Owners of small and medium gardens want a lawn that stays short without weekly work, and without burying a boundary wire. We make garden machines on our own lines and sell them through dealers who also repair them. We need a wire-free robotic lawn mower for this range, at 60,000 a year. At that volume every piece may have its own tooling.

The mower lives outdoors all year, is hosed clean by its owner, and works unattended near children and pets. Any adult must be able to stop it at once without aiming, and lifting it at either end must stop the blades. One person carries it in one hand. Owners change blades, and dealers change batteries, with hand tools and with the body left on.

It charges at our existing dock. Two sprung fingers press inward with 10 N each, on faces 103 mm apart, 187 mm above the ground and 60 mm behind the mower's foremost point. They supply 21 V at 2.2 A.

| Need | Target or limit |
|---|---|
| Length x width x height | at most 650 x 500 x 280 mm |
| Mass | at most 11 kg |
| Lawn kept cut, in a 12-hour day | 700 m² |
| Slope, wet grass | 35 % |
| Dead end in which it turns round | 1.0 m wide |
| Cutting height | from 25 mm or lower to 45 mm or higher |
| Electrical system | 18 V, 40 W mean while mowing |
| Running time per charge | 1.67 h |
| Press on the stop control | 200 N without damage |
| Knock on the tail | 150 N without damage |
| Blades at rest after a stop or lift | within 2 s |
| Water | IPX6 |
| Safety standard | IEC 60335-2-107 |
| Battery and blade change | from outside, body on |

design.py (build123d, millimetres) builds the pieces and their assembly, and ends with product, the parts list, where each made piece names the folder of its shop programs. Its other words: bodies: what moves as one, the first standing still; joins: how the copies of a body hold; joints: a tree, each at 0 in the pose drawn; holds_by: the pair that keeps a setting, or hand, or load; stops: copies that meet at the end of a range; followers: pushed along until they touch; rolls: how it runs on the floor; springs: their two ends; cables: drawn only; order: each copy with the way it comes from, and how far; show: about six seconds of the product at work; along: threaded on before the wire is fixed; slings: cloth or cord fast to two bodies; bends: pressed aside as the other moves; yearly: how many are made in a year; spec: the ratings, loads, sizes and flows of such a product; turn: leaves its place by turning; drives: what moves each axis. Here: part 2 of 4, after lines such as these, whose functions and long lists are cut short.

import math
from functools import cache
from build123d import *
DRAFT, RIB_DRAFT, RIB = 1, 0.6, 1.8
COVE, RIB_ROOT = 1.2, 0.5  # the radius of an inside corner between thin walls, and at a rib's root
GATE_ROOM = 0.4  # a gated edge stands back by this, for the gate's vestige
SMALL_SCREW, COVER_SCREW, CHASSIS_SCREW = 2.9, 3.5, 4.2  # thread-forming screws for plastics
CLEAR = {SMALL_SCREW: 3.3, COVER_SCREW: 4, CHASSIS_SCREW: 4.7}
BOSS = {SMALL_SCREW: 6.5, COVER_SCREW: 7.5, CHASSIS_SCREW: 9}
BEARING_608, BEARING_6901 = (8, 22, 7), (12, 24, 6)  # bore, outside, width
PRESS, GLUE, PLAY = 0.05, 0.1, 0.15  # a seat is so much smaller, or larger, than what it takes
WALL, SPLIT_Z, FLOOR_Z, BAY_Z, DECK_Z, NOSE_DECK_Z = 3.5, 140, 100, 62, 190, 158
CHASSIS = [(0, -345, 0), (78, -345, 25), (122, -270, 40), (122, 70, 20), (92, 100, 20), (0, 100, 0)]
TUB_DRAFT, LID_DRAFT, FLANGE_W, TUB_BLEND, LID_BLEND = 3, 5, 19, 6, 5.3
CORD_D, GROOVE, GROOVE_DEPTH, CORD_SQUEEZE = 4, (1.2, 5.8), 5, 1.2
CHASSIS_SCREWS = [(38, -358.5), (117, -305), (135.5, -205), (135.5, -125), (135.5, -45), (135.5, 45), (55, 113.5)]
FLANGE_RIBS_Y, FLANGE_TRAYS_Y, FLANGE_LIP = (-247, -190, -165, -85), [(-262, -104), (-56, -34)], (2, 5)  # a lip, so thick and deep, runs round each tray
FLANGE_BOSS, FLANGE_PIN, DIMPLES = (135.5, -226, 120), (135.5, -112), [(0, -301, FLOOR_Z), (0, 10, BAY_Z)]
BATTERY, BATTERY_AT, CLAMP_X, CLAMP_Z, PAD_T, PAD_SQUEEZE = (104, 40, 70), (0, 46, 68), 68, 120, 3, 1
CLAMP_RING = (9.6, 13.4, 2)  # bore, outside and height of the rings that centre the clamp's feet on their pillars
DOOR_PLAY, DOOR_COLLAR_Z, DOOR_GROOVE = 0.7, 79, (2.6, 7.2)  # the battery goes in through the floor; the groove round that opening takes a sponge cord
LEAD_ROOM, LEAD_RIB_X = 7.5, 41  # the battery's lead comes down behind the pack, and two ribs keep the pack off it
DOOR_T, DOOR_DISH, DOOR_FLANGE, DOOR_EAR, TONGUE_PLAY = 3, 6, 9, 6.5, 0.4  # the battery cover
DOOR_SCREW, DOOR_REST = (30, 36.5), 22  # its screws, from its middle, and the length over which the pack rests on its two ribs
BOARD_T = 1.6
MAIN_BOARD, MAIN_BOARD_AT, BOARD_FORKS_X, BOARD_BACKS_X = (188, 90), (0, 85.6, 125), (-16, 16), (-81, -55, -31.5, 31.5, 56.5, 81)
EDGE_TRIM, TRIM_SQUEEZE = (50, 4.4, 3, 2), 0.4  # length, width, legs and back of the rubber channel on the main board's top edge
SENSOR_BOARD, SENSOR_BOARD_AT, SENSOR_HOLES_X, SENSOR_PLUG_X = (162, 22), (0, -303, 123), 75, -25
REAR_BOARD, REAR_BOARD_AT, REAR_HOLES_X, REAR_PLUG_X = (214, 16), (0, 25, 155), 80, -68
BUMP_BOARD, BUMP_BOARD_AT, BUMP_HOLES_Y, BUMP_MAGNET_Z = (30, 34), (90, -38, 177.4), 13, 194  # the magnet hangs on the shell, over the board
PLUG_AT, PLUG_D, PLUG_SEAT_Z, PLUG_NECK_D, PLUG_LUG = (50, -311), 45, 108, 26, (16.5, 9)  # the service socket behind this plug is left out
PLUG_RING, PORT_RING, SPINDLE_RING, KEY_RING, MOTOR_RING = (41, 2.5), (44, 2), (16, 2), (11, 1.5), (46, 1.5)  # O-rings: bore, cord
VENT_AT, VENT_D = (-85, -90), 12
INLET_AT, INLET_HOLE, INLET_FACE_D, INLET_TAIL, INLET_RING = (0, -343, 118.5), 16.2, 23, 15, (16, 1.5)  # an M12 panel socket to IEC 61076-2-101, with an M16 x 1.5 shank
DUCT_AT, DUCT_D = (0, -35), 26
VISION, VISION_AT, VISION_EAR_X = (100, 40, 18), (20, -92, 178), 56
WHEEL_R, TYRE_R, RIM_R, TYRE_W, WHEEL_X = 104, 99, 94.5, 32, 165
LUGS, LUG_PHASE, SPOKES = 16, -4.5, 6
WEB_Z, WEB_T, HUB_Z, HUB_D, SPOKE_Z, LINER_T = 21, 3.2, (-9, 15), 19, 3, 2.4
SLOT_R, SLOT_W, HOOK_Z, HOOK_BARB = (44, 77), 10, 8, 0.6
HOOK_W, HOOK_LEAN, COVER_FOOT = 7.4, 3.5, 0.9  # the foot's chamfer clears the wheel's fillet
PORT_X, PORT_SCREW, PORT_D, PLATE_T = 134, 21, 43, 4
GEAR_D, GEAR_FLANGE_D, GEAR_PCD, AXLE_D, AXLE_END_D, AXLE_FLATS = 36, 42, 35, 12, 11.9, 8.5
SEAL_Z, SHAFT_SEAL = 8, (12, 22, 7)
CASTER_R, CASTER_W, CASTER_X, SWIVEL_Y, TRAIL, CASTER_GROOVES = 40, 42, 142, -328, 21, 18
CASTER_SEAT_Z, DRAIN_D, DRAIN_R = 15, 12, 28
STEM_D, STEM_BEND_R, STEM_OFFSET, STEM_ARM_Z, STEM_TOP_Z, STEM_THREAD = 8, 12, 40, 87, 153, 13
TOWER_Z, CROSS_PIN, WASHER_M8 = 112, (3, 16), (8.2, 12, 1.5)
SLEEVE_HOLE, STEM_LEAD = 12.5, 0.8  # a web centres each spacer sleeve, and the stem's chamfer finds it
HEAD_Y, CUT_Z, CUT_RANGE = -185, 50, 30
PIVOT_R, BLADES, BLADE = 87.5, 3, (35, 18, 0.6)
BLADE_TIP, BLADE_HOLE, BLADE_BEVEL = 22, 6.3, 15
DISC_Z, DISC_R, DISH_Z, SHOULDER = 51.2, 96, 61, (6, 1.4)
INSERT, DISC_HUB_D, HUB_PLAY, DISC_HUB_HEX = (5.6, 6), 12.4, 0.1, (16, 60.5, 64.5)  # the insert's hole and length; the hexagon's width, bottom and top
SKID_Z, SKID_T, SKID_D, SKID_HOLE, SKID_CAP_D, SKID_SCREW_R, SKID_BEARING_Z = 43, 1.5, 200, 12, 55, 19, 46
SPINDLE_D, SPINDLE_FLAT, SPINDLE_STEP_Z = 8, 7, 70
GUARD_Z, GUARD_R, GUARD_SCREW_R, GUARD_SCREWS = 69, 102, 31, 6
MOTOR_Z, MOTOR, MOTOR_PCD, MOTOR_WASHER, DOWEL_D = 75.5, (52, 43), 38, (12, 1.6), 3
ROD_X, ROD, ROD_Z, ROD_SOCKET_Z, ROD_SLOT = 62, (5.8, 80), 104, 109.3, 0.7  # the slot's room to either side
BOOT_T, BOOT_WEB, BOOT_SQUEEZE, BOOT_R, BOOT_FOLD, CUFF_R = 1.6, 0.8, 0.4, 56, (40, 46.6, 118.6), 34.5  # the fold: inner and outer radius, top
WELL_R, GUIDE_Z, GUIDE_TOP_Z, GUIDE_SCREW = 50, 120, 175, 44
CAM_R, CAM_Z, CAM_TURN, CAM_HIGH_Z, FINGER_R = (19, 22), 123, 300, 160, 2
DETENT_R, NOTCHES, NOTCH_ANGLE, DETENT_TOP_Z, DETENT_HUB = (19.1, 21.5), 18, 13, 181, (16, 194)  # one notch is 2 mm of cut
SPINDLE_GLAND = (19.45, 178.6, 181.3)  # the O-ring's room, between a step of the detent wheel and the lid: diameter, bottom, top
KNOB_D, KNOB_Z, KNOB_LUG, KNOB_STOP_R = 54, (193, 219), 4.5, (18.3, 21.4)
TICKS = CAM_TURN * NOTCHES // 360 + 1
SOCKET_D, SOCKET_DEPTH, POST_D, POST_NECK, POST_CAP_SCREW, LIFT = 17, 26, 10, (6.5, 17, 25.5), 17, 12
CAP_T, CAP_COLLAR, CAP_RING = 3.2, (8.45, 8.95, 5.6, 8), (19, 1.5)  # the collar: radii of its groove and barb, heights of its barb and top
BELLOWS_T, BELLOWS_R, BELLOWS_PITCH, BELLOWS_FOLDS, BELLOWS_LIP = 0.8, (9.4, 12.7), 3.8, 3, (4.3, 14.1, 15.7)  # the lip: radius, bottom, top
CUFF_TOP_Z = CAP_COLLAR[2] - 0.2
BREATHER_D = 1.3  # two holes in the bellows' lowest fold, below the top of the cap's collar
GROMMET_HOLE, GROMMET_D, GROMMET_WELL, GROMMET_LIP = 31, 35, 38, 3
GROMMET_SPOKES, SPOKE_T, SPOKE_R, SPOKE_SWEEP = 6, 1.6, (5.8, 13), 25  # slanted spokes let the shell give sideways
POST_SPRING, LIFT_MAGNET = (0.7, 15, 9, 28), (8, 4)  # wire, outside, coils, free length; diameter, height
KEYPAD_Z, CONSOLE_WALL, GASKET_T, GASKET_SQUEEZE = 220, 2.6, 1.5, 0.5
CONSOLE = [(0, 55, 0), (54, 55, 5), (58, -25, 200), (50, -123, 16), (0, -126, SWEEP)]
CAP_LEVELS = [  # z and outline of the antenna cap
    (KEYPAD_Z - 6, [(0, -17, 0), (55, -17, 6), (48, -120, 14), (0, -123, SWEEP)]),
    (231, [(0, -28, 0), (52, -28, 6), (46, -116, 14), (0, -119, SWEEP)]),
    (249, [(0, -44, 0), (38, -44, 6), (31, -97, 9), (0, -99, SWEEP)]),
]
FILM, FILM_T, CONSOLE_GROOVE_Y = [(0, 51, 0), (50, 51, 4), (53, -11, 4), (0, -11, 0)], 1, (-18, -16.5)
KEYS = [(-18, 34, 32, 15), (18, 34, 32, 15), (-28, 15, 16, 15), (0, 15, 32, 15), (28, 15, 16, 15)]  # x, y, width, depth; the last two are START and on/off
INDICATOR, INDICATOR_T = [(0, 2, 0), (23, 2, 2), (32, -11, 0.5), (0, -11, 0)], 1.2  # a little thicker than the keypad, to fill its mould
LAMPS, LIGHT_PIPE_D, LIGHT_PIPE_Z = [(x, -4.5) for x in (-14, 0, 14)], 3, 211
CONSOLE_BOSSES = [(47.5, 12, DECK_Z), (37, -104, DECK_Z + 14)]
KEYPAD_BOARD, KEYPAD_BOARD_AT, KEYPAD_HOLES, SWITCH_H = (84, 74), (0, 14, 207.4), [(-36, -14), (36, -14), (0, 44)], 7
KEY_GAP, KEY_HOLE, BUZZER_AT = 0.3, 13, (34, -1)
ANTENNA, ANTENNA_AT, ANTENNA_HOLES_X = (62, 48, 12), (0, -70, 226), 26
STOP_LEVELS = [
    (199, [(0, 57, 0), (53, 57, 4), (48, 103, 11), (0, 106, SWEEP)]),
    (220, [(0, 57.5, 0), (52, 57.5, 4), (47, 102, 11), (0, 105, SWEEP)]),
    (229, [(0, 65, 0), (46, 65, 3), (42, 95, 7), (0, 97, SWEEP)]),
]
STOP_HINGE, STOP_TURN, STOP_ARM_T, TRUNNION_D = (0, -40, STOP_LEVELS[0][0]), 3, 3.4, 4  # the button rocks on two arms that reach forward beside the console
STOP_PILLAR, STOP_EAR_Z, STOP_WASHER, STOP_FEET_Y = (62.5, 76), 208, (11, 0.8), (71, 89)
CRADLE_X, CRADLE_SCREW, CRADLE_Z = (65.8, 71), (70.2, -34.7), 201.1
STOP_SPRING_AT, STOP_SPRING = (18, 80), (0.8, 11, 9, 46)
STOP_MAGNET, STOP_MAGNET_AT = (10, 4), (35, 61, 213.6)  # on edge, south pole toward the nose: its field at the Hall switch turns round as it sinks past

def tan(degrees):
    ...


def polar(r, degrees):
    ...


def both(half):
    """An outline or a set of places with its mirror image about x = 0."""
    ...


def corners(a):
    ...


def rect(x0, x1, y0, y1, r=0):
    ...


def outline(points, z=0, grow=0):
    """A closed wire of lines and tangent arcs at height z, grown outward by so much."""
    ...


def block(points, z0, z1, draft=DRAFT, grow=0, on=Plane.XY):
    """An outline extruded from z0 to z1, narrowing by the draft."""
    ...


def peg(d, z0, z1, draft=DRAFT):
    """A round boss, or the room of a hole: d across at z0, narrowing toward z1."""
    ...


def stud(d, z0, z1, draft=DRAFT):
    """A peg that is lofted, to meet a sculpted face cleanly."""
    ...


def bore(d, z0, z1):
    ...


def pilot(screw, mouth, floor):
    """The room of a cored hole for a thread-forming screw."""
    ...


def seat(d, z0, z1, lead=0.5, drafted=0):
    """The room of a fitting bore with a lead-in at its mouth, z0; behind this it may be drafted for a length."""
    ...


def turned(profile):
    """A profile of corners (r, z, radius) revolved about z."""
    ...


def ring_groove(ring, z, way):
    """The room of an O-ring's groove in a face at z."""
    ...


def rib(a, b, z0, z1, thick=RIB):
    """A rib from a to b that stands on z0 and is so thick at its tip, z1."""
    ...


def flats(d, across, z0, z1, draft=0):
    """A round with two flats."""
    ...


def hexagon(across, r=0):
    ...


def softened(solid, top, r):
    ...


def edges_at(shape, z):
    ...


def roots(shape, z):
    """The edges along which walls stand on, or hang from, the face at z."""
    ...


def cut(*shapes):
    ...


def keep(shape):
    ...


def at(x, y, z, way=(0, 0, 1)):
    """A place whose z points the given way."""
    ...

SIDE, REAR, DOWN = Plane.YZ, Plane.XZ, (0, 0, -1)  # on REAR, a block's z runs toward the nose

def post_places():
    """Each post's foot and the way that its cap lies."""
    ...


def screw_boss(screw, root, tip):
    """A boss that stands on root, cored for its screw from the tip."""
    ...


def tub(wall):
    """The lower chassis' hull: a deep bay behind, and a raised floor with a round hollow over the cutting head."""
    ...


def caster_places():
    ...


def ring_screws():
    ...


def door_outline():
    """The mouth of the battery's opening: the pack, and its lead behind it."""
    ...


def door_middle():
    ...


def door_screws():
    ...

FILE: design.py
@cache
def lower_hull():
    """The lower chassis before its motor ports and its inlet."""
    flange_z, floor, bay = SPLIT_Z - 3, FLOOR_Z + WALL, BAY_Z + WALL
    (board_w, board_h), (_, board_y, board_z) = MAIN_BOARD, MAIN_BOARD_AT
    edge, (lip_t, lip_h), foot, middle = CHASSIS[2][0] + FLANGE_W, FLANGE_LIP, board_z - board_h / 2, (TOWER_Z + SPLIT_Z) / 2
    notch = [(board_y - BOARD_T - 1, foot + 4), (board_y - BOARD_T, foot), (board_y, foot), (board_y + 1, foot + 4)]  # it wedges the main board's lower edge
    door, groove_z, pack_rear = door_outline(), BAY_Z + GROOVE_DEPTH, BATTERY_AT[1] + BATTERY[1] / 2
    sensor_screws = [(s * SENSOR_HOLES_X, SENSOR_BOARD_AT[1]) for s in (-1, 1)]
    with BuildPart() as room:
        add(tub(WALL))
        cut(block(door, bay, groove_z + 3, DRAFT, DOOR_GROOVE[1] + 2.7), block(door, bay, DOOR_COLLAR_Z, DRAFT, DOOR_GROOVE[0]))  # the back of the battery cover's groove, and the pack's collar
        fillet(roots(room.part, bay) + roots(room.part, groove_z + 3), COVE)
        with Locations(door_screws()):
            cut(peg(BOSS[CHASSIS_SCREW], BAY_Z + 16.5, BAY_Z, -DRAFT))
        cut(*(rib((x, y), (x, 102), BAY_Z, BAY_Z + 14) for x, y in door_screws() if y > pack_rear))
        with Locations(PLUG_AT):
            cut(peg(PLUG_D + 6.5, FLOOR_Z, PLUG_SEAT_Z + 3))
        with Locations([(s * CLAMP_X, BATTERY_AT[1]) for s in (-1, 1)]):
            cut(peg(13, CLAMP_Z - 17, BAY_Z, -2))
        for s in (-1, 1):  # the main board slides down between these ribs
            cut(*(rib((s * (board_w / 2 - 5), y), (s * 112, y), BAY_Z, board_z + 5, 1.4) for y in (board_y + 1.45, board_y - BOARD_T - 1.45)))
            cut(rib((s * (board_w / 2 + 1.5), board_y - 3), (s * (board_w / 2 + 1.5), board_y + 1.5), BAY_Z, board_z + 3, 1.4))
            cut(rib((s * 50, board_y - 8), (s * 50, 102), BAY_Z, foot + 4) - block(notch, -60, 60, 0, on=SIDE))
            cut(rib((s * 66, -24), (s * 66, 22), BAY_Z, WHEEL_R - GEAR_D / 2 - 0.5))  # under each gearmotor
            cut(*(rib((s * 104, y), (s * 125, y), BAY_Z, SPLIT_Z - 6) for y in (-30, 30)))
        cut(block(rect(-13, 13, INLET_AT[1] - 5, INLET_AT[1] + WALL - 0.2), INLET_AT[2] + 12.5, FLOOR_Z, -RIB_DRAFT))  # the inlet's nut bears here
    with BuildPart() as fittings:  # what stands on the floor
        with Locations((0, HEAD_Y)):  # the cutting unit's well
            add(peg(2 * WELL_R + 5.6, floor, GUIDE_Z))
            add([rib(polar(WELL_R + 1.5, angle), polar(reach, angle), floor, GUIDE_Z - 4 if angle % 180 else ROD_SOCKET_Z - 0.5)
                 for angle, reach in zip(range(0, 360, 45), (118, 99, 118, 99, 118, 99, 99, 99))])
            with Locations((-ROD_X, 0)):  # one guide rod's foot stands in a hole
                add(peg(ROD[0] + 5, floor, ROD_SOCKET_Z))
                cut(seat(ROD[0] + 0.1, ROD_SOCKET_Z, floor, 0.8))
            with Locations((ROD_X, 0)):  # the other's in a slot, which takes up the scatter of their distance
                half = (ROD[0] + 0.1) / 2
                slot = rect(-half - ROD_SLOT, half + ROD_SLOT, -half, half, half)
                add(block(slot, floor, ROD_SOCKET_Z, DRAFT, 2.45))
                cut(block(slot, floor, ROD_SOCKET_Z, -0.5), block(slot, ROD_SOCKET_Z - 0.8, ROD_SOCKET_Z, -45))
            cut(peg(2 * WELL_R + 0.4, GUIDE_Z, floor))
            with Locations(corners(GUIDE_SCREW)):
                screw_boss(COVER_SCREW, floor, GUIDE_Z)
            with Locations(ring_screws()):
                add(peg(BOSS[CHASSIS_SCREW] + 0.6, floor, FLOOR_Z + 17))
        with Locations(sensor_screws):
            add(peg(BOSS[SMALL_SCREW], SENSOR_BOARD_AT[2], floor, -RIB_DRAFT))
        add([rib((SENSOR_PLUG_X + x, SENSOR_BOARD_AT[1] - 6), (SENSOR_PLUG_X + x, SENSOR_BOARD_AT[1] + 6), floor, SENSOR_BOARD_AT[2]) for x in (-7, 7)])
        with Locations(PLUG_AT), PolarLocations(0, 2):  # each of the plug's lugs meets a stop, and the O-ring's friction keeps it there
            add(rib((14, 5.5), (17.5, 5.5), PLUG_SEAT_Z + 3, PLUG_SEAT_Z + 5.6))
        with Locations([(s * CLAMP_X, BATTERY_AT[1]) for s in (-1, 1)]):
            add(peg(BOSS[CHASSIS_SCREW], CLAMP_Z, CLAMP_Z - 17, -DRAFT))
    with BuildPart() as openings:  # what is cored into the floor, the flange and the bosses
        add(block(door, BAY_Z, DOOR_COLLAR_Z))  # the battery's way in, with its lead-in
        add(block(door, BAY_Z, BAY_Z + 1, 45, 0.6))
        cut(*(rib((s * LEAD_RIB_X, pack_rear + DOOR_PLAY), (s * LEAD_RIB_X, pack_rear + LEAD_ROOM + 1), DOOR_COLLAR_Z, BAY_Z + 1) for s in (-1, 1)))
        add(block(door, BAY_Z, groove_z, 2, DOOR_GROOVE[1]) - block(door, BAY_Z, groove_z, -2, DOOR_GROOVE[0]))
        with Locations(door_screws()):
            add(pilot(CHASSIS_SCREW, BAY_Z, BAY_Z + 14))
        add(block(both(CHASSIS), SPLIT_Z, SPLIT_Z - GROOVE_DEPTH, 2, GROOVE[1]) - block(both(CHASSIS), SPLIT_Z, SPLIT_Z - GROOVE_DEPTH, -2, GROOVE[0]))
        with Locations(both(CHASSIS_SCREWS)):
            add(bore(CLEAR[CHASSIS_SCREW], flange_z, SPLIT_Z))
        with Locations((0, HEAD_Y)):
            add(peg(2 * WELL_R - 3, floor, FLOOR_Z))
            with Locations(ring_screws()):
                add(pilot(CHASSIS_SCREW, FLOOR_Z, FLOOR_Z + 14.5))
        with Locations(sensor_screws):
            add(pilot(SMALL_SCREW, SENSOR_BOARD_AT[2], floor))
        with Locations(PLUG_AT):  # bayonet seat; the plug's O-ring seals on its wall
            add([seat(PLUG_D, FLOOR_Z, PLUG_SEAT_Z, 0.6, drafted=7), bore(PLUG_NECK_D + 0.5, PLUG_SEAT_Z, PLUG_SEAT_Z + 3)])
            add(block(rect(-PLUG_LUG[1] / 2, PLUG_LUG[1] / 2, -PLUG_LUG[0], PLUG_LUG[0], 1), PLUG_SEAT_Z, PLUG_SEAT_Z + 3, 0, 0.3))
        with Locations([(s * CLAMP_X, BATTERY_AT[1]) for s in (-1, 1)]):
            add([pilot(CHASSIS_SCREW, CLAMP_Z, CLAMP_Z - 16.5), peg(7.6, CLAMP_Z - 19.5, BAY_Z, -2)])
    with BuildPart() as chassis:
        add(tub(0))
        add(block(both(CHASSIS), SPLIT_Z, SPLIT_Z - GROOVE_DEPTH - 3, DRAFT, GROOVE[1] + 2.7))
        fillet(roots(chassis.part, SPLIT_Z - GROOVE_DEPTH - 3), WALL / 2)
        add(block(both(CHASSIS), SPLIT_Z, flange_z, DRAFT, FLANGE_W))
        for x, y in caster_places():
            s = math.copysign(1, x)
            add(block([(s * 70, -352), (x + s * 11, y - 21, 14), (x + s * 19, y + 6, 14), (s * 128, -255)], SPLIT_Z, flange_z))
            add([rib((x, y), (s * u, v), flange_z + 1, TOWER_Z + 3, 2.4) for u, v in ((68, -338), (96, -300), (114, -266))])
            for front, rear in FLANGE_TRAYS_Y:
                tray = rect(s * 116, s * (edge + lip_t), front, rear, 6)
                add(block(tray, SPLIT_Z, flange_z - lip_h) - block(tray, flange_z, flange_z - lip_h, -DRAFT, -lip_t))
            add([rib((s * 118, v), (s * (edge - 1), v), flange_z + 1, SPLIT_Z - 14) for v in FLANGE_RIBS_Y])
            add([rib((s * 118, FLANGE_BOSS[1] + v), (s * FLANGE_BOSS[0], FLANGE_BOSS[1] + v), flange_z + 1, FLANGE_BOSS[2]) for v in (-5.6, 5.6)])
        with Locations(both([FLANGE_BOSS[:2]])):
            add(peg(13.8, FLANGE_BOSS[2], flange_z + 1, -DRAFT))
            cut(peg(8, FLANGE_BOSS[2], flange_z))
        with Locations(both([FLANGE_PIN])):
            add(peg(4, flange_z + 1, flange_z - lip_h, 3))
        with Locations(DIMPLES):
            cut(peg(9, 0, 0.6, 70))
        with Locations(caster_places()):
            add(peg(BEARING_608[1] + 7, SPLIT_Z, TOWER_Z))
            cut(seat(BEARING_608[1] - PRESS, TOWER_Z, TOWER_Z + 7), seat(BEARING_608[1] - PRESS, SPLIT_Z, SPLIT_Z - 7 - PLAY))
            cut(peg(19.6, TOWER_Z, middle - 1.2), peg(19.6, SPLIT_Z, middle + 1.2), seat(SLEEVE_HOLE, middle + 1.2, middle - 1.2, 1))
        cut(room.part)
        add(fittings.part)
        cut(openings.part)
    return chassis.part


def port_places():
    return [at(s * PORT_X, 0, WHEEL_R, (s, 0, 0)) for s in (-1, 1)]


def inlet_room():
    """The spot face and the hole for the socket of the shell's lead."""
    return at(*INLET_AT, (0, -1, 0)) * (peg(INLET_FACE_D, 0, 60, -DRAFT) + bore(INLET_HOLE, 0, -WALL - 1))


def make_lower_chassis():
    with BuildPart() as port:
        add(peg(PORT_D + 7, 0, -18, -RIB_DRAFT))
        with Locations(corners(PORT_SCREW)):
            add(peg(BOSS[COVER_SCREW], 0, -18, -RIB_DRAFT))
    with BuildPart() as chassis:
        add(lower_hull())
        add([place * port.part - block(both(CHASSIS), SPLIT_Z, BAY_Z, TUB_DRAFT, -WALL / 2) for place in port_places()])
        with Locations(port_places()):
            cut(peg(PORT_D, 0, -22, RIB_DRAFT))
            cut(*(Pos(x, y) * pilot(COVER_SCREW, 0, y * tan(TUB_DRAFT) - 14.2) for x, y in corners(PORT_SCREW)))
        cut(inlet_room())
    return chassis.part


def lid(wall):
    with BuildPart() as hull:
        add(block(both(CHASSIS), SPLIT_Z, DECK_Z + 5, LID_DRAFT, -wall))
        sides = hull.part.shell()
        cut(block([(-400, NOSE_DECK_Z), (-275, NOSE_DECK_Z, 6), (-245, DECK_Z, 12), (110, DECK_Z), (110, 210), (-400, 210)], -150, 150, 0, wall, SIDE))
        fillet([e for e in hull.edges() if e.bounding_box().min.Z > SPLIT_Z + 1 and sides.distance_to(e @ 0.5) < 0.01], LID_BLEND - wall)
    return hull.part


def vision_screws():
    return [(VISION_AT[0] + s * VISION_EAR_X, VISION_AT[1]) for s in (-1, 1)]


def rear_screws():
    return both([(REAR_HOLES_X, REAR_BOARD_AT[1])])


def bump_screws():
    return [(BUMP_BOARD_AT[0], BUMP_BOARD_AT[1] + s * BUMP_HOLES_Y) for s in (-1, 1)]

def make_upper_chassis():
    flange_z, ceiling, floor, spindle_z = SPLIT_Z + 3, DECK_Z - WALL, -SOCKET_DEPTH, GUIDE_TOP_Z + 3.2
    board_top, (_, width, legs, back) = MAIN_BOARD_AT[2] + MAIN_BOARD[1] / 2, EDGE_TRIM
    jaws, slit = ([(MAIN_BOARD_AT[1] - BOARD_T / 2 + y, board_top + z) for y, z in both([(half + 1.3, -legs), (half + 0.05, 1.5 - legs), (half, top)])]
                  for half, top in ((width / 2 - 0.2, back - TRIM_SQUEEZE), (BOARD_T / 2, 1)))
    (_, hinge_y, hinge_z), slot, rear_z = STOP_HINGE, TRUNNION_D / 2 + PLAY, REAR_BOARD_AT[2] + BOARD_T
    with BuildPart() as room:
        add(lid(WALL))
        with Locations(vision_screws()):
            cut(peg(BOSS[SMALL_SCREW], VISION_AT[2], DECK_Z, -DRAFT))
        for places, notch in ((BOARD_FORKS_X, jaws), (BOARD_BACKS_X, slit)):  # two forks press on the main board's rubber channel, and the others back its edge
            cut(*(rib((x, MAIN_BOARD_AT[1] - 8), (x, 104), DECK_Z, board_top - legs) - block(notch, -100, 100, 0, on=SIDE) for x in places))
        cut(*(rib((-125, y), (125, y), DECK_Z, ceiling - 7) for y in (-118, -66, -8, 54)))
        with Locations((0, HEAD_Y)):
            cut(peg(DETENT_HUB[0] + 8, spindle_z, DECK_Z, -DRAFT))  # this holds the spindle's O-ring, and keeps the detent wheel down when the mower lies on its back
    with BuildPart() as chassis:
        add(lid(0))
        add(block(both(CHASSIS), SPLIT_Z, flange_z, DRAFT, FLANGE_W))
        fillet(roots(chassis.part, flange_z), WALL / 2)
        tongue_z = SPLIT_Z - GROOVE_DEPTH + CORD_D - CORD_SQUEEZE
        add(block(both(CHASSIS), SPLIT_Z, tongue_z, 3, GROOVE[1] - 1) - block(both(CHASSIS), SPLIT_Z, tongue_z, -3, GROOVE[0] + 1))
        cut(room.part)
        with Locations(both(CHASSIS_SCREWS)):
            add(peg(BOSS[CHASSIS_SCREW] + 0.5, flange_z, SPLIT_Z + 16.5))
            cut(pilot(CHASSIS_SCREW, SPLIT_Z, SPLIT_Z + 14))
        with Locations(post_places()):
            add(peg(SOCKET_D + 5, floor - 2.5, -1, -DRAFT))
            cut(peg(SOCKET_D, floor, 0.5, -RIB_DRAFT))
            with Locations((-POST_CAP_SCREW, 0), (POST_CAP_SCREW, 0)):
                add(peg(BOSS[SMALL_SCREW] + 2, -10, -1, -DRAFT))
                cut(pilot(SMALL_SCREW, 0, -8))
        with Locations(vision_screws()):
            cut(pilot(SMALL_SCREW, VISION_AT[2], ceiling + 0.5))
        with Locations(rear_screws()):
            add(peg(BOSS[SMALL_SCREW] - 0.7, rear_z, ceiling + 0.5, -RIB_DRAFT))
            cut(pilot(SMALL_SCREW, rear_z, rear_z + 12))
        add([rib((x * 1.03, y), (x * 1.12, y), ceiling + 0.5, DECK_Z + floor) for x, y in rear_screws()])  # each ties a boss to a post's socket
        with Locations(bump_screws()):
            screw_boss(SMALL_SCREW, ceiling + 1, BUMP_BOARD_AT[2] + BOARD_T)
        with Locations((0, HEAD_Y)):  # the height spindle's bore and O-ring seat, and the scale round it
            add(peg(DETENT_HUB[0] + 5, DECK_Z, KNOB_Z[0] - 0.5))
            cut(peg(DETENT_HUB[0] + 0.4, KNOB_Z[0] - 0.5, GUIDE_TOP_Z, -RIB_DRAFT), seat(SPINDLE_GLAND[0], spindle_z, SPINDLE_GLAND[2]))
            stop_z, unused = KNOB_Z[0] + 6, [(0, 0), polar(40, CAM_TURN), polar(40, 0)]  # the knob's lug meets both ends of this wall
            add((peg(2 * KNOB_STOP_R[1], DECK_Z, stop_z) - peg(2 * KNOB_STOP_R[0], DECK_Z, stop_z, -DRAFT)) & block(unused, DECK_Z, stop_z, RIB_DRAFT, 0.03 - KNOB_LUG / 2))
            with PolarLocations(KNOB_D / 2 + 7, TICKS, -90, CAM_TURN, endpoint=True):
                cut(block(rect(-4, 4, -0.7, 0.7), DECK_Z, DECK_Z - 0.5, 0))
        with Locations(both(CONSOLE_BOSSES[1:])):  # pedestals under the antenna cap's screws
            add(peg(13, 0, DECK_Z - 1 - CONSOLE_BOSSES[1][2], -2))
            cut(peg(7.6, -WALL, -20, -2))
        with Locations(both(CONSOLE_BOSSES)):
            cut(bore(CLEAR[COVER_SCREW], -WALL, 0))
        with Locations(both([STOP_PILLAR])):
            screw_boss(SMALL_SCREW, DECK_Z, STOP_EAR_Z)
        add([rib((s * x, hinge_y - 5), (s * x, CRADLE_SCREW[1] - 1), DECK_Z, CRADLE_Z, 2.2) for x in CRADLE_X for s in (-1, 1)])  # cradles for the stop button's trunnions
        with Locations(both([CRADLE_SCREW])):
            screw_boss(SMALL_SCREW, DECK_Z, CRADLE_Z)
        cut(block([(hinge_y - slot - 0.1, CRADLE_Z), (hinge_y - slot, hinge_z - slot, slot), (hinge_y + slot, hinge_z - slot, slot), (hinge_y + slot + 0.1, CRADLE_Z)], -80, 80, 0, on=SIDE))
        with Locations(both([STOP_SPRING_AT])):
            add(peg(8.6, DECK_Z, DECK_Z + 8, 2) - peg(5, DECK_Z, DECK_Z + 8, -2))
        cut(Pos(*DUCT_AT) * peg(DUCT_D, DECK_Z, ceiling), Pos(*VENT_AT) * peg(VENT_D, ceiling, DECK_Z, -RIB_DRAFT))
    return chassis.part


def cord_ring(path):
    with BuildPart() as cord:
        with BuildSketch(Plane(path @ 0, z_dir=path % 0)):
            Circle(CORD_D / 2)
        sweep(path=path)
    return cord.part


def make_seal_cord():
    return cord_ring(outline(both(CHASSIS), SPLIT_Z - GROOVE_DEPTH + CORD_D / 2, sum(GROOVE) / 2))


def make_battery_cover_seal():
    return cord_ring(outline(door_outline(), BAY_Z + GROOVE_DEPTH - CORD_D / 2, sum(DOOR_GROOVE) / 2))


def make_battery_cover():
    """It fits either way round. Its flange seats on the floor, its tongue centres it and squeezes the cord, and its ribs press the pack up against the clamp's pad."""
    door, under_z, dish_z, tongue_z = door_outline(), BAY_Z - DOOR_T, BAY_Z - DOOR_DISH, BAY_Z + GROOVE_DEPTH - CORD_D + CORD_SQUEEZE
    (half, front, r), (screw_x, screw_y), middle = door[1], DOOR_SCREW, door_middle()
    edge, tip, foot = middle - front + DOOR_FLANGE, screw_y + DOOR_EAR, 2 * DOOR_EAR
    quarter = [(screw_x - foot, edge, 4), (screw_x - DOOR_EAR, tip, 5), (screw_x + DOOR_EAR, tip, 5), (screw_x + foot, edge, 4), (half + DOOR_FLANGE, edge, r + DOOR_FLANGE)]
    flange = both([*((x, middle - y, r) for x, y, r in quarter), *((x, middle + y, r) for x, y, r in reversed(quarter))])
    hump = [(middle + y, z) for y, z in both([(DOOR_REST / 2, BATTERY_AT[2]), (DOOR_REST / 2 + 3, BAY_Z - 1), (middle - front + 1, BAY_Z - 1), (middle - front - 2, dish_z)])]  # the lead passes behind it
    ribs = [rib((x, front), (x, 2 * middle - front), dish_z, BATTERY_AT[2]) & block(hump, -half, half, 0, on=SIDE) for x in (-screw_x, screw_x)]
    with BuildPart() as dish:
        add(block(door, BAY_Z, dish_z, 30))
        cut(*ribs)
        fillet(edges_at(dish.part, dish_z), COVE)
    with BuildPart() as cover:
        add(block(flange, BAY_Z, under_z))
        add(block(door, under_z, dish_z - DOOR_T, 30, DOOR_T * tan(30)))
        fillet(edges_at(cover.part, dish_z - DOOR_T), 1.5 * DOOR_T)
        fillet(roots(cover.part, under_z), DOOR_T / 2)
        rim = edges_at(cover.part, BAY_Z)
        add(block(door, BAY_Z, tongue_z, 3, DOOR_GROOVE[1] - 1) - block(door, BAY_Z, tongue_z, -3, DOOR_GROOVE[0] + TONGUE_PLAY))
        fillet([e for e in edges_at(cover.part, BAY_Z) if e not in rim], TONGUE_PLAY)
        cut(dish.part)
        add(ribs)
        with Locations(door_screws()):
            cut(bore(CLEAR[CHASSIS_SCREW], under_z, BAY_Z))
    return cover.part


def clamp_arch():
    """The battery clamp's underside (x, z, radius), from its middle to one foot."""
    top, side = BATTERY_AT[2] + BATTERY[2] + PAD_T - PAD_SQUEEZE, BATTERY[0] / 2 + 1
    return [(0, top, 0), (side, top, 2), (side + 1.5, CLAMP_Z, 5)]


def make_battery_clamp():
    side, top, _ = clamp_arch()[1]
    hat = both([*clamp_arch(), (CLAMP_X + 8, CLAMP_Z, 0), (CLAMP_X + 8, CLAMP_Z + 3, 0), (side + 4.3, CLAMP_Z + 3, 2), (side + 2.8, top + 3, 5), (0, top + 3, 0)])
    with BuildPart() as clamp:
        add(block(hat, -20, 20, 0, on=REAR))
        add([rib((3 - side, y), (side - 3, y), top + 1, top + 8) for y in (-11, 0, 11)])
        keep(block(rect(-CLAMP_X - 7, CLAMP_X + 7, -16, 16, 5), CLAMP_Z - 1, top + 9))
        with Locations((-CLAMP_X, 0), (CLAMP_X, 0)):
            cut(bore(CLEAR[CHASSIS_SCREW], CLAMP_Z, CLAMP_Z + 3))
            add(peg(CLAMP_RING[1], CLAMP_Z, CLAMP_Z - CLAMP_RING[2]) - seat(CLAMP_RING[0], CLAMP_Z - CLAMP_RING[2], CLAMP_Z))
    return clamp.part


def make_battery_pad():
    with BuildPart() as pad:
        with BuildSketch():
            RectangleRounded(84, 24, 2)
        extrude(amount=PAD_T)
    return pad.part


def plug_lugs(low):
    return block(rect(-PLUG_LUG[0], PLUG_LUG[0], -PLUG_LUG[1] / 2, PLUG_LUG[1] / 2, 1), low, PLUG_SEAT_Z + 5.6, 0) - bore(PLUG_NECK_D - 2, low, PLUG_SEAT_Z + 6)


def make_service_plug():
    r, step, neck, top, face = PLUG_D / 2 - 0.2 - GATE_ROOM, PLUG_RING[0] / 2, PLUG_NECK_D / 2, PLUG_SEAT_Z + 5.6, PLUG_SEAT_Z - PLAY
    with BuildPart() as plug:
        add(turned([(0, top), (neck - 0.1, top), (neck, face), (step, face, 0.5), (step, face - 3.2), (r - 0.1, face - 3.2), (r, FLOOR_Z), (step - 2, FLOOR_Z), (step - 2.3, face - 2.6, 1),
                    (neck - 2.3, face - 2.6, 1), (neck - 2.5, top - 2.4, 1), (0, top - 2.4)]))
        add(rib((0, 1 - step), (0, step - 1), top - 1, FLOOR_Z + 0.5, 2.4) & (bore(2 * step, FLOOR_Z, face - 1) + bore(PLUG_NECK_D - 2, FLOOR_Z, top)))  # grip
        add(plug_lugs(PLUG_SEAT_Z + 3.05))
    return plug.part


# ---- Console and stop button
def levels(rows, wall=0):
    """A solid through outlines at their heights; with a wall, the room in it."""
    return Solid.make_loft([outline(both(points), z - wall * (z == rows[-1][0]), -wall) for z, points in rows], ruled=True)


def make_console():
    foot, ceiling = DECK_Z + GASKET_T - GASKET_SQUEEZE, KEYPAD_Z - 3.2
    with BuildPart() as room:
        add(softened(block(both(CONSOLE), foot, ceiling, 1.5, -CONSOLE_WALL), ceiling, COVE))
        add(softened(levels(CAP_LEVELS, CONSOLE_WALL), CAP_LEVELS[-1][0] - CONSOLE_WALL, 2 * COVE))
        with Locations([(s * ANTENNA_HOLES_X, ANTENNA_AT[1]) for s in (-1, 1)]):
            cut(stud(BOSS[SMALL_SCREW], ANTENNA_AT[2] + BOARD_T, 255, -RIB_DRAFT))
        with Locations(both(CONSOLE_BOSSES)):
            cut(stud(BOSS[COVER_SCREW], 0, 60, -RIB_DRAFT))
    with BuildPart() as console:
        add(softened(block(both(CONSOLE), foot, KEYPAD_Z, 1.5), KEYPAD_Z, 1))
        add(softened(levels(CAP_LEVELS), CAP_LEVELS[-1][0], 5))
        cut(room.part)
        cut(block(both(FILM), KEYPAD_Z, KEYPAD_Z - FILM_T, 0, 0.2))
        with Locations([k[:2] for k in KEYS]):
            cut(bore(KEY_HOLE, ceiling, KEYPAD_Z))
        with Locations(LAMPS):
            cut(bore(LIGHT_PIPE_D + 0.4, ceiling, KEYPAD_Z))
        cut(block(rect(-60, 60, *CONSOLE_GROOVE_Y), KEYPAD_Z, KEYPAD_Z - 0.5, 10))
        cut(Pos(BUZZER_AT) * bore(10, ceiling, KEYPAD_Z))  # the buzzer sounds through the keypad's skin
        with Locations(KEYPAD_HOLES):
            screw_boss(SMALL_SCREW, ceiling + 0.8, KEYPAD_BOARD_AT[2] + BOARD_T)
        with Locations(both(CONSOLE_BOSSES[:1])):
            add(peg(BOSS[COVER_SCREW], 0, foot - DECK_Z, -RIB_DRAFT))
            cut(pilot(COVER_SCREW, 0, ceiling - DECK_Z - 0.4))
        with Locations(both(CONSOLE_BOSSES[1:])):
            cut(pilot(COVER_SCREW, 0, 31))
        with Locations([(s * ANTENNA_HOLES_X, ANTENNA_AT[1]) for s in (-1, 1)]):
            cut(pilot(SMALL_SCREW, ANTENNA_AT[2], CAP_LEVELS[-1][0] - 3))
    return console.part


def make_console_gasket():
    with BuildPart() as gasket:
        add(block(both(CONSOLE), 0, GASKET_T, 0, 1.6))
        cut(block(both(CONSOLE), 0, GASKET_T, 0, -CONSOLE_WALL - 0.3))
    return gasket.part


def make_keypad():
    with BuildPart() as keypad:
        add(block(both(FILM), 0, FILM_T, 0))
        cut(block(both(INDICATOR), 0, FILM_T, 0, 0.2))
        add([block(rect(x - w / 2, x + w / 2, y - d / 2, y + d / 2, 3), FILM_T, FILM_T + 0.5, 30) for x, y, w, d in KEYS])
        with Locations([k[:2] for k in KEYS]):
            add(peg(2.2, 0, KEYPAD_BOARD_AT[2] + BOARD_T + SWITCH_H + KEY_GAP - (KEYPAD_Z - FILM_T), 3))  # each presses a switch
    return keypad.part


def make_indicator():
    """A smoked window in the keypad, with a light pipe down to each lamp."""
    x, y, r = INDICATOR[2]
    with BuildPart() as window:
        add(block(both([*INDICATOR[:2], (x - GATE_ROOM, y + GATE_ROOM, r), (0, y + GATE_ROOM, 0)]), 0, INDICATOR_T, 0))
        with Locations(LAMPS):
            add(peg(LIGHT_PIPE_D, 0, LIGHT_PIPE_Z - (KEYPAD_Z - FILM_T), 2))
    return window.part


def trunnion(side):
    """A pin on the parting plane; each half is a little less than half round, so that it draws."""
    root, tip, r = side * STOP_PILLAR[0], side * (CRADLE_X[1] + 2), TRUNNION_D / 2
    with BuildPart() as pin:
        for way in (-1, 1):
            add(at(0, 0, -0.05 * way, (1, 0, 0)) * bore(TRUNNION_D, root, tip) & block(rect(root, tip, -TRUNNION_D, TRUNNION_D), 0, way * r, 5))
    return Pos(STOP_HINGE) * pin.part


def make_stop_button():
    (low, _), (top, _), (arm_x, ear_y) = STOP_LEVELS[0], STOP_LEVELS[-1], STOP_PILLAR
    r, half = (size / 2 for size in STOP_MAGNET)
    deck = block(rect(-20, 20, 60, 100), DECK_Z, DECK_Z - 10, 0).rotate(Axis(STOP_HINGE, (1, 0, 0)), STOP_TURN)  # as the pressed button meets it
    with BuildPart() as room:
        add(softened(levels(STOP_LEVELS, 2.4), top - 2.4, COVE))
        cut(rib((0, 55), (0, 108), top, top - 16, 1.5))
        with Locations(both([STOP_SPRING_AT])):
            cut(peg(8.6, top - 1, top - 12, 2) - peg(5, top - 2.4, top - 12, -2))
        with Locations([(x, y) for x, y, _ in both([STOP_MAGNET_AT])]):
            cut(block(rect(-r - 1.8, r + 1.8, -half - 3, half + 1.7), STOP_MAGNET_AT[2] - r, top, -RIB_DRAFT))
    with BuildPart() as button:
        add(softened(levels(STOP_LEVELS), top, 2.5))
        for s in (-1, 1):
            add(rib((s * arm_x, STOP_HINGE[1] - 3), (s * arm_x, ear_y), low, STOP_EAR_Z - 0.5, STOP_ARM_T))
            add([rib((s * 49, y), (s * arm_x, y), low, STOP_EAR_Z - 1, 3) for y in (ear_y - 13, ear_y)])
            add(trunnion(s))
        cut(room.part)
        with Locations(both([STOP_PILLAR])):  # each ear lies loosely round a pillar, and rises against its washer
            add(peg(BOSS[SMALL_SCREW] + 6.6, low, STOP_EAR_Z))
            cut(peg(BOSS[SMALL_SCREW] + 1.8, STOP_EAR_Z, low, -DRAFT))
        with Locations([(0, y) for y in STOP_FEET_Y]):  # under a blow these tubes land on the deck
            add(peg(9.8, DECK_Z + 5, top - 1, -RIB_DRAFT))
            cut(peg(7, DECK_Z + 5, top - 2.4, RIB_DRAFT))
        cut(deck)
        with Locations([at(*place, (0, 1, 0)) for place in both([STOP_MAGNET_AT])]):  # each magnet is glued into a slot from below
            cut(bore(2 * r + GLUE, -half - GLUE / 2, half + GLUE / 2))
        with Locations([(x, y) for x, y, _ in both([STOP_MAGNET_AT])]):
            cut(block(rect(-r, r, -half, half), STOP_MAGNET_AT[2], DECK_Z + 5, -RIB_DRAFT, GLUE / 2))
    return button.part


# ---- Shell mounts; a post's origin lies in the deck
def make_post():
    neck, low, high = POST_NECK
    foot, r, (groove, under, over) = -SOCKET_DEPTH, POST_D / 2, BELLOWS_LIP
    with BuildPart() as post:
        add(turned([(0, foot), (SOCKET_D / 2 - 0.2, foot), (SOCKET_D / 2 - 0.2, foot + 3), (r + 1.3, foot + 3, 0.5), (r + 1.3, -LIFT), (r, -LIFT), (r, low), (neck / 2, low),
                    (neck / 2, high), (r - 0.3, high), (r - 0.3, high + 1), (2, high + 4.5, 1), (0, high + 4.5)]))
        cut(turned(rect(groove, r + 1, under, over)), *post_core())
    return post.part


def post_core():
    foot, step = -SOCKET_DEPTH, BELLOWS_LIP[1] - 2
    return seat(LIFT_MAGNET[0] + GLUE, foot, foot + LIFT_MAGNET[1], 0.3), peg(6.4, foot, step), peg(3, step - 0.5, POST_NECK[2] + 2)


def cap_blank():
    """The post's cap before the groove for the bellows."""
    _, barb, barb_z, top = CAP_COLLAR
    with BuildPart() as cap:
        with BuildSketch():
            SlotCenterToCenter(2 * POST_CAP_SCREW, 10)
            Circle(CAP_RING[0] / 2 + 3.7)
        extrude(amount=CAP_T)
        add(turned([(0, CAP_T), (barb + 0.05, CAP_T), (barb, barb_z + 0.6), (barb - 1.4, top), (0, top)]))
        cut(peg(POST_D + 0.3, top, 0, -RIB_DRAFT), ring_groove(CAP_RING, 0, 1))
        with Locations((-POST_CAP_SCREW, 0), (POST_CAP_SCREW, 0)):
            cut(bore(CLEAR[SMALL_SCREW], 0, CAP_T))
    return cap.part


def make_post_cap():
    groove, barb, barb_z, _ = CAP_COLLAR
    with BuildPart() as cap:
        add(cap_blank())
        cut(turned(rect(groove, barb + 1, CAP_T, barb_z)))
    return cap.part


def bellows_blank():
    """The bellows before its breather holes."""
    (root, crest), (groove, under, over), cuff = BELLOWS_R, BELLOWS_LIP, CAP_COLLAR[0] - 0.15
    heights = [CUFF_TOP_Z - BELLOWS_T / 2 + k * BELLOWS_PITCH / 2 for k in range(2 * BELLOWS_FOLDS)]
    turns = [(root if k % 2 else crest, z) for k in range(len(heights) - 1) for z in heights[k:k + 2]]
    with BuildPart() as bellows:
        with BuildSketch(REAR):
            with BuildLine():
                FilletPolyline((cuff + 1, heights[0]), *turns, (groove + 1, heights[-1]), radius=0.23 * BELLOWS_PITCH)
            trace(line_width=BELLOWS_T)
        revolve(axis=Axis.Z)
        add(turned(rect(cuff, cuff + 2, CAP_T, CUFF_TOP_Z)))
        add(turned(rect(groove - 0.15, groove + 2.2, under, over)))
    return bellows.part


def make_bellows():
    """It keeps rain and dirt out of the post's socket; cuff and lip are stretched into their grooves. It breathes as the post lifts, and drains, through its lowest fold."""
    crest, fold_z = BELLOWS_R[1], CUFF_TOP_Z - BELLOWS_T / 2 + BELLOWS_PITCH / 4
    with BuildPart() as bellows:
        add(bellows_blank())
        with Locations([at(0, 0, fold_z, (s, 0, 0)) for s in (-1, 1)]):
            cut(bore(BREATHER_D, crest - BELLOWS_T, crest + BELLOWS_T))
    return bellows.part


def grommet_windows(low, high):
    """The room between the grommet's spokes, from low up."""
    inner, outer = SPOKE_R
    ring = peg(2 * outer, low, high, -RIB_DRAFT) - peg(2 * inner, low, high, RIB_DRAFT)
    spokes = [Rot(0, 0, 360 * k / GROMMET_SPOKES) * rib(polar(inner - 1.5, -0.3 * SPOKE_SWEEP), polar(outer + 1.5, SPOKE_SWEEP), low, high, SPOKE_T - 0.2) for k in range(GROMMET_SPOKES)]
    return ring.cut(*spokes).solids()


def grommet_blank():
    _, low, high = POST_NECK
    hole, r = GROMMET_HOLE / 2, GROMMET_D / 2
    return turned([(0, low), (r - 1.5, low), (r, low + GROMMET_LIP), (hole, low + GROMMET_LIP), (hole, high - GROMMET_LIP), (r, high - GROMMET_LIP), (r, high, 1), (0, high)])


def make_grommet():
    neck, low, high = POST_NECK
    with BuildPart() as grommet:
        add(grommet_blank())
        cut(bore(neck, low, high), *grommet_windows(low, high))
    return grommet.part


def make_spring(wire, outside, length):
    with BuildPart() as spring:
        with BuildSketch():
            Circle(outside / 2)
            Circle(outside / 2 - wire, mode=Mode.SUBTRACT)
        extrude(amount=length)
    return spring.part


POST_SPRING_L, STOP_SPRING_L = SOCKET_DEPTH - 3, STOP_LEVELS[-1][0] - 2.4 - DECK_Z


def make_post_spring():
    return make_spring(*POST_SPRING[:2], POST_SPRING_L)


def make_stop_spring():
    return make_spring(*STOP_SPRING[:2], STOP_SPRING_L)


# ---- Drive; z runs outward along the axle
def make_motor_plate():
    """The bearing goes in from behind, where the gearmotor's face shuts it in; the seal follows from outside, its lip toward the wet."""
    side, shoulder, lip = PORT_SCREW + 5.5, BEARING_6901[2], SEAL_Z + SHAFT_SEAL[2]
    with BuildPart() as plate:
        add(block(rect(-side, side, -side, side, 5.5), 0, PLATE_T))
        add(peg(BEARING_6901[1] + 4.8, PLATE_T, lip + 0.5))
        cut(seat(BEARING_6901[1] - PRESS, 0, shoulder, drafted=3), seat(SHAFT_SEAL[1] - 0.3, lip + 0.5, SEAL_Z, drafted=4), bore(AXLE_D + 6, shoulder, SEAL_Z))
        cut(ring_groove(PORT_RING, 0, 1))
        with Locations(corners(PORT_SCREW)):
            cut(bore(CLEAR[COVER_SCREW], 0, PLATE_T))
        with PolarLocations(GEAR_PCD / 2, 4):
            cut(bore(3.4, 0, PLATE_T))
    return plate.part


def star(short=0):
    """The wheel cover's outline: six spokes with notches between them."""
    sector = ((86.3 - short, -12, 2), (88.2 - short, 0, 85), (86.3 - short, 12, 2), (74.5, 18.5, 3), (74.5, 41.5, 3))
    return [(*polar(r, angle + 360 * k / SPOKES), radius) for k in range(SPOKES) for r, angle, radius in sector]


def tread_tabs(draft=0):
    """Three tabs of the tread lie in the wheel's light rim."""
    return [Rot(0, 0, angle) * block([(84, -13, 3), (93, -26), (99, -10), (99, 10), (93, 26), (84, 13, 3)], TYRE_W, TYRE_W - 1.2, draft) for angle in (30, 150, 270)]


def rim():
    return peg(2 * RIM_R, TYRE_W, 0, -RIB_DRAFT)


def make_wheel():
    back = WEB_Z - WEB_T
    with BuildPart() as room:
        add(peg(2 * RIM_R - 5.8, TYRE_W - 3.4, 0, -DRAFT))
        cut(block(star(), back, TYRE_W, -DRAFT, 2.3))
        fillet(edges_at(room.part, TYRE_W - 3.4), COVE / 2)  # both meet in the narrow room behind each spoke's tip
        cut(peg(33, HUB_Z[1] - 3, back, -DRAFT), peg(HUB_D, HUB_Z[0], back, -RIB_DRAFT))
        fillet(roots(room.part, back) + roots(room.part, HUB_Z[1] - 3), COVE)
        ribs = [rib(polar(8, angle), polar(RIM_R, angle), TYRE_W, SPOKE_Z, 2) for angle in range(30, 360, 360 // SPOKES)]
        ribs.append(peg(114, SPOKE_Z, WEB_Z, -RIB_DRAFT) - peg(110, SPOKE_Z, WEB_Z, RIB_DRAFT))
        cut(*ribs)
        fillet([e for e in room.edges() if e.bounding_box().max.Z > SPOKE_Z + 1 and any(r.is_inside(e @ 0.5, 0.01) for r in ribs)], RIB_ROOT)
        with PolarLocations(0, 3):
            cut(block(rect(SLOT_R[1] - 2.6, SLOT_R[1] - 0.2, -5, 5), HOOK_Z, WEB_Z, -RIB_DRAFT))  # the cover's hooks catch here
    with BuildPart() as wheel:
        add(rim())
        cut(room.part)
        add(peg(HUB_D, HUB_Z[0], 0, -RIB_DRAFT))
        cut(block(star(), WEB_Z, TYRE_W, -DRAFT, 0.3))
        fillet(edges_at(wheel.part, WEB_Z), COVE)
        cut(peg(27.5, HUB_Z[1], WEB_Z, -DRAFT), *tread_tabs())
        fillet(edges_at(wheel.part, HUB_Z[1]), COVE)
        cut(flats(AXLE_END_D + PLAY, AXLE_FLATS + PLAY, HUB_Z[1], HUB_Z[0]))
        with PolarLocations(0, 3):
            cut(block(rect(SLOT_R[1], SLOT_R[1] + 2.8, -4, 4), WEB_Z, back, 0))
    return wheel.part


def make_wheel_liner():
    """It closes the wheel's inner side against grass; water runs out at its edge."""
    with BuildPart() as liner:
        with BuildSketch(Plane.XY.offset(SPOKE_Z)):
            Circle(RIM_R - 3.6)
            Circle(HUB_D / 2 + 0.3, mode=Mode.SUBTRACT)
        extrude(amount=-LINER_T)
    return liner.part


@cache
def tread_blank():
    """The tread with all that it is moulded over."""
    middle = TYRE_W / 2
    lug = [(TYRE_R - 2, -3.8), (WHEEL_R - 0.05, -2, 0.6), (WHEEL_R - 0.05, 2, 0.6), (TYRE_R - 2, 3.8)]
    with BuildPart() as tread:
        add(turned([(0, 0), (TYRE_R - 0.6, 0, 2), (TYRE_R, middle), (TYRE_R - 0.6, TYRE_W, 2), (0, TYRE_W)]))
        for end, phase in ((TYRE_W - 2, 0), (2, 180 / LUGS)):
            with PolarLocations(0, LUGS, phase):
                add(block(lug, middle, end, RIB_DRAFT))
    return tread.part


def make_tread():
    with BuildPart() as tread:
        add(tread_blank())
        cut(Rot(0, 0, -LUG_PHASE) * rim().cut(*tread_tabs()))
    return tread.part

def cover_face(wall):
    """The wheel cover's dished face with its hub, scoops and slots; with a wall, the room behind it. Each inside corner of the cover is rounded."""
    scoop, floor, hub_z = [(52, -11, 4), (95, -33), (95, 33), (52, 11, 4)], 24 - wall, TYRE_W + 1.5 - wall
    pocket = block(scoop, floor, TYRE_W + 2, -32, wall * 0.55 - 3)
    with BuildPart() as face:
        def dish():
            return face.faces().filter_by(GeomType.CONE).sort_by(SortBy.AREA)[-1]
        add(turned([(0, WEB_Z), (92, WEB_Z), (92, TYRE_W + 0.6 - wall), (24.4, 25.4 - wall), (0, 25.4 - wall)]))
        add(Solid.make_loft([outline(hexagon(size, r), z, -wall * 0.45) for size, r, z in ((60, 18, 25 - wall), (41, 12, hub_z))], ruled=True))
        hub = face.edges(Select.LAST)
        fillet(edges_at(face.part, hub_z) if wall else [e for e in dish().edges() if e in hub and e.length < 90], COVE)
        with PolarLocations(0, SPOKES, 30):
            cut(pocket if wall else pocket.fillet(COVE, edges_at(pocket, floor)))
        with PolarLocations(0, SPOKES):
            cut(block(rect(SLOT_R[0], SLOT_R[1] + 0.1, -SLOT_W / 2, SLOT_W / 2, 1), WEB_Z, TYRE_W + 2, -18, wall * 1.05))
        keep(block(star(GATE_ROOM), WEB_Z, TYRE_W + 2, DRAFT, -wall))
        if wall:
            fillet([e for e in dish().edges() if 36 < math.hypot((e @ 0.5).X, (e @ 0.5).Y) and sum(e in f.edges() for f in face.faces()) == 2], wall / 2)
    return face.part


def make_wheel_cover():
    r, catch = SLOT_R[1], HOOK_Z - PLAY
    hook = [(r + 0.1, WEB_Z), (r, catch), (r - HOOK_BARB - 0.1, catch), (r - HOOK_BARB - 0.1, catch - 0.6), (r + 0.7, catch - 3.4), (r + 1.5, catch - 3.4), (r + 1.9, WEB_Z)]
    with BuildPart() as cover:
        add(cover_face(0))
        chamfer(cover.faces().sort_by(Axis.Z)[0].outer_wire().edges(), COVER_FOOT)
        cut(cover_face(2.2))
        with PolarLocations(0, 3):
            add(block(hook, -4, 4, 0, on=REAR) & block(rect(r - 3, r + 4, -HOOK_W / 2, HOOK_W / 2), WEB_Z, catch - 4, HOOK_LEAN))
    return cover.part


# ---- Casters
def make_caster_half():
    """Two of these, welded rim to rim, are a caster wheel."""
    r, side = CASTER_R, CASTER_W / 2
    with BuildPart() as half:
        add(turned([(r, 0), (r - 1, side, 12), (17.5, side, 1), (14.5, CASTER_SEAT_Z), (9.7, CASTER_SEAT_Z), (9.3, 1.6), (SLEEVE_HOLE / 2 + 0.8, 1.6), (SLEEVE_HOLE / 2, 0), (12, 0), (12.1, 5), (13.6, 6.5), (13.7, CASTER_SEAT_Z - 2.4),
                    (16, CASTER_SEAT_Z - 2.4), (19, side - 2.8), (r - 3.9, side - 2.8, 9), (r - 3, 0)]))
        cut(seat(BEARING_608[1] - PRESS, CASTER_SEAT_Z, CASTER_SEAT_Z - BEARING_608[2] - PLAY / 2, drafted=4.2))
        with PolarLocations(DRAIN_R - 3, 2):
            add(peg(4.6, 0, side - 2, -0.5))
        with Locations((DRAIN_R - 3, 0)):  # a peg and its hole clock the two halves
            add(peg(2.1, 0, -3, 2))
        with Locations((3 - DRAIN_R, 0)):
            cut(peg(2.2, 0, 9))
        with Locations((0, DRAIN_R - 1)):
            cut(peg(DRAIN_D, side + 1, 10))
        with PolarLocations(r + 0.1, CASTER_GROOVES, 10):
            cut(peg(1.8, 0, side, -DRAFT))
    return half.part


def stem_path():
    """The corners of the stem's centre line, from its top to the end of its axle; the swivel's axis is z."""
    return [(0, 0, STEM_TOP_Z), (0, 0, STEM_ARM_Z), (STEM_OFFSET, 0, STEM_ARM_Z), (STEM_OFFSET, TRAIL, CASTER_R), (0.3 - CASTER_SEAT_Z, TRAIL, CASTER_R)]


def pin_places():
    """The cross pins that carry the two thrust washers."""
    off = WASHER_M8[2] + CROSS_PIN[0] / 2
    return at(0, 0, TOWER_Z - off, (1, 0, 0)), at(CASTER_SEAT_Z + off, TRAIL, CASTER_R, Vector(0, TRAIL, CASTER_R - STEM_ARM_Z).normalized().to_tuple())


def make_caster_stem():
    points = [Vector(p) for p in stem_path()]
    ways = [(b - a).normalized() for a, b in zip(points, points[1:])]
    with BuildPart() as stem:
        with BuildLine() as path:
            for k, way in enumerate(ways):
                end = points[k + 1] - way * STEM_BEND_R * (k < 3)
                Line(points[k] + way * STEM_BEND_R * (k > 0), end)
                if k < 3:
                    TangentArc(end, points[k + 1] + ways[k + 1] * STEM_BEND_R, tangent=way)
        with BuildSketch(Plane(points[0], z_dir=ways[0])):
            Circle(STEM_D / 2)
        sweep(path=path.line)
        chamfer(stem.faces().filter_by(GeomType.PLANE).edges(), STEM_LEAD)
        cut(*(place * bore(CROSS_PIN[0], -5, 5) for place in pin_places()))
        cut(at(*points[-1], (1, 0, 0)) * (bore(5, 0, 12) + bore(4.2, 0, 14)))  # M5
    return stem.part


# ---- Cutting head
def make_blade():
    length, width, thick = BLADE
    bevel = thick / tan(BLADE_BEVEL)
    section = [(-width / 2, 0), (width / 2, 0), (width / 2 - bevel, thick), (bevel - width / 2, thick)]
    with BuildPart() as blade:
        add(block(section, BLADE_TIP - length, BLADE_TIP, 0, on=SIDE))
        cut(bore(BLADE_HOLE, 0, thick))
    return blade.part


def make_blade_screw():
    """Its shoulder seats on z = 0; the thread is M4."""
    d, high = SHOULDER
    with BuildPart() as screw:
        add(turned([(0, -6), (1.6, -6), (2, -5.6), (2, -1), (1.55, -1), (1.55, 0), (d / 2, 0), (d / 2, high), (4.5, high), (4.5, high + 2.8, 1), (0, high + 2.8)]))
        cut(block(hexagon(3), high + 2.8, high + 0.8, 0))
    return screw.part


def disc_hub_blank():
    across, low, high = DISC_HUB_HEX
    return bore(DISC_HUB_D, SKID_BEARING_Z + BEARING_608[2], SPINDLE_STEP_Z) + block(hexagon(across, 1.5), low, high, 0)


def make_disc_hub():
    """The spindle's screw clamps it, steel on steel, between the skid bearing and the shaft's shoulder; its flat and hexagon drive the disc."""
    with BuildPart() as hub:
        add(disc_hub_blank())
        cut(spindle_flat(HUB_PLAY, SKID_BEARING_Z, SPINDLE_STEP_Z))
    return hub.part


def make_disc():
    low, dish, (_, under, over) = DISC_Z, DISH_Z, DISC_HUB_HEX
    with BuildPart() as disc:
        add(turned([(0, under - 2.5), (10.9, under - 2.5), (11, dish, 1), (31, dish, 6), (61, low, 6), (DISC_R, low), (DISC_R - 0.1, low + 7), (DISC_R - 2.4, low + 7),
                    (DISC_R - 2.6, low + 3, 1), (61.5, low + 3, 4), (31.5, dish + 3, 8), (11, dish + 3, 1), (10.9, over + 2.5), (0, over + 2.5)]))
        add([rib(polar(46, angle), polar(DISC_R - 1.5, angle), low + 1.5, low + 6.5) - turned([(0, low), (62, low), (32, dish), (0, dish)]) for angle in range(60, 360, 360 // BLADES)])
        cut(disc_hub_blank())
        with PolarLocations(PIVOT_R, BLADES):
            add(peg(INSERT[0] + 5.8, low + 3, low + 10))
            cut(bore(INSERT[0], low, low + INSERT[1] + 1.6))
    return disc.part


def spindle_flat(play, z0, z1):
    r = SPINDLE_D / 2
    return bore(SPINDLE_D + play, z0, z1) & block(rect(-5, SPINDLE_FLAT - r + play / 2, -5, 5), z0, z1, 0)


def skid_screws():
    return [polar(SKID_SCREW_R, angle) for angle in (90, 210, 330)]


def make_skid_plate():
    with BuildPart() as plate:
        with BuildSketch():
            Circle(SKID_D / 2)
            Circle(BEARING_608[1] / 2, mode=Mode.SUBTRACT)
            with PolarLocations(PIVOT_R, BLADES, 30):
                Circle(SKID_HOLE / 2, mode=Mode.SUBTRACT)
            with Locations(skid_screws()):
                Circle(CLEAR[COVER_SCREW] / 2, mode=Mode.SUBTRACT)
        extrude(amount=SKID_T)
    return plate.part


def make_skid_hub():
    low, top = SKID_Z + SKID_T, SKID_BEARING_Z + BEARING_608[2]
    with BuildPart() as hub:
        add(peg(50, low, low + 2.6))
        add(peg(BEARING_608[1] + 5.4, low, top + 2))
        with Locations(skid_screws()):
            add(peg(BOSS[COVER_SCREW] + 0.4, low, low + 12.5))
            cut(pilot(COVER_SCREW, low, low + 10.5))
        cut(seat(BEARING_608[1] - PRESS, low, top, drafted=5.1), peg(18.5, top, top + 2))
    return hub.part


def make_skid_cap():
    r, top = SKID_CAP_D / 2, SKID_Z
    with BuildPart() as cap:
        add(turned([(0, top - 7.5), (9, top - 7.5, 14), (15, top - 4.3, 12), (r - 0.05, top - 3, 1.5), (r, top), (10.9, top), (10.8, SKID_BEARING_Z), (9, SKID_BEARING_Z),
                    (8.8, top - 4.6, 2), (0, top - 4.6)]))
        with Locations(skid_screws()):
            cut(bore(CLEAR[COVER_SCREW], top - 3, top), peg(7.6, top - 2, top - 7, -3))
    return cap.part


def guard_screws():
    return [polar(GUARD_SCREW_R, 360 * k / GUARD_SCREWS) for k in range(GUARD_SCREWS)]


def guard_dowels():
    return [polar(GUARD_SCREW_R, angle) for angle in (30, 210)]


def make_guard():
    z, hole = GUARD_Z, (MOTOR_PCD + MOTOR_WASHER[0] + 1) / 2
    with BuildPart() as guard:
        add(turned([(hole, z), (48, z, 20), (GUARD_R - 3, z - 4.5, 3), (GUARD_R - 2.5, z - 14), (GUARD_R, z - 14), (GUARD_R - 0.6, z - 2, 5), (48, z + 3, 20), (hole, z + 3)]))
        with Locations(guard_screws()):
            cut(bore(CLEAR[COVER_SCREW], z, z + 3))
        with Locations(guard_dowels()):
            cut(seat(DOWEL_D + 0.2, z + 3, z))
    return guard.part


def make_boot():
    """A rolling boot, so thin in its fold that the head's weight unrolls it; its cuff is clamped under the motor cup, its flange under the chassis' floor."""
    cuff, flange, t, (inner, outer, top) = GUARD_Z + 3, FLOOR_Z - BOOT_T, BOOT_WEB, BOOT_FOLD
    with BuildPart() as boot:
        add(turned([(CUFF_R, cuff), (inner + t, cuff, 3), (inner + t + 0.6, top - t, 1.7), (outer - t - 0.4, top - t, 1.7), (outer - t, flange, 2), (BOOT_R, flange), (BOOT_R, FLOOR_Z),
                    (outer, FLOOR_Z, 0.8), (outer - 0.4, top, 2.5), (inner + 0.6, top, 2.5), (inner, cuff + BOOT_T, 2), (CUFF_R, cuff + BOOT_T)]))
    return boot.part
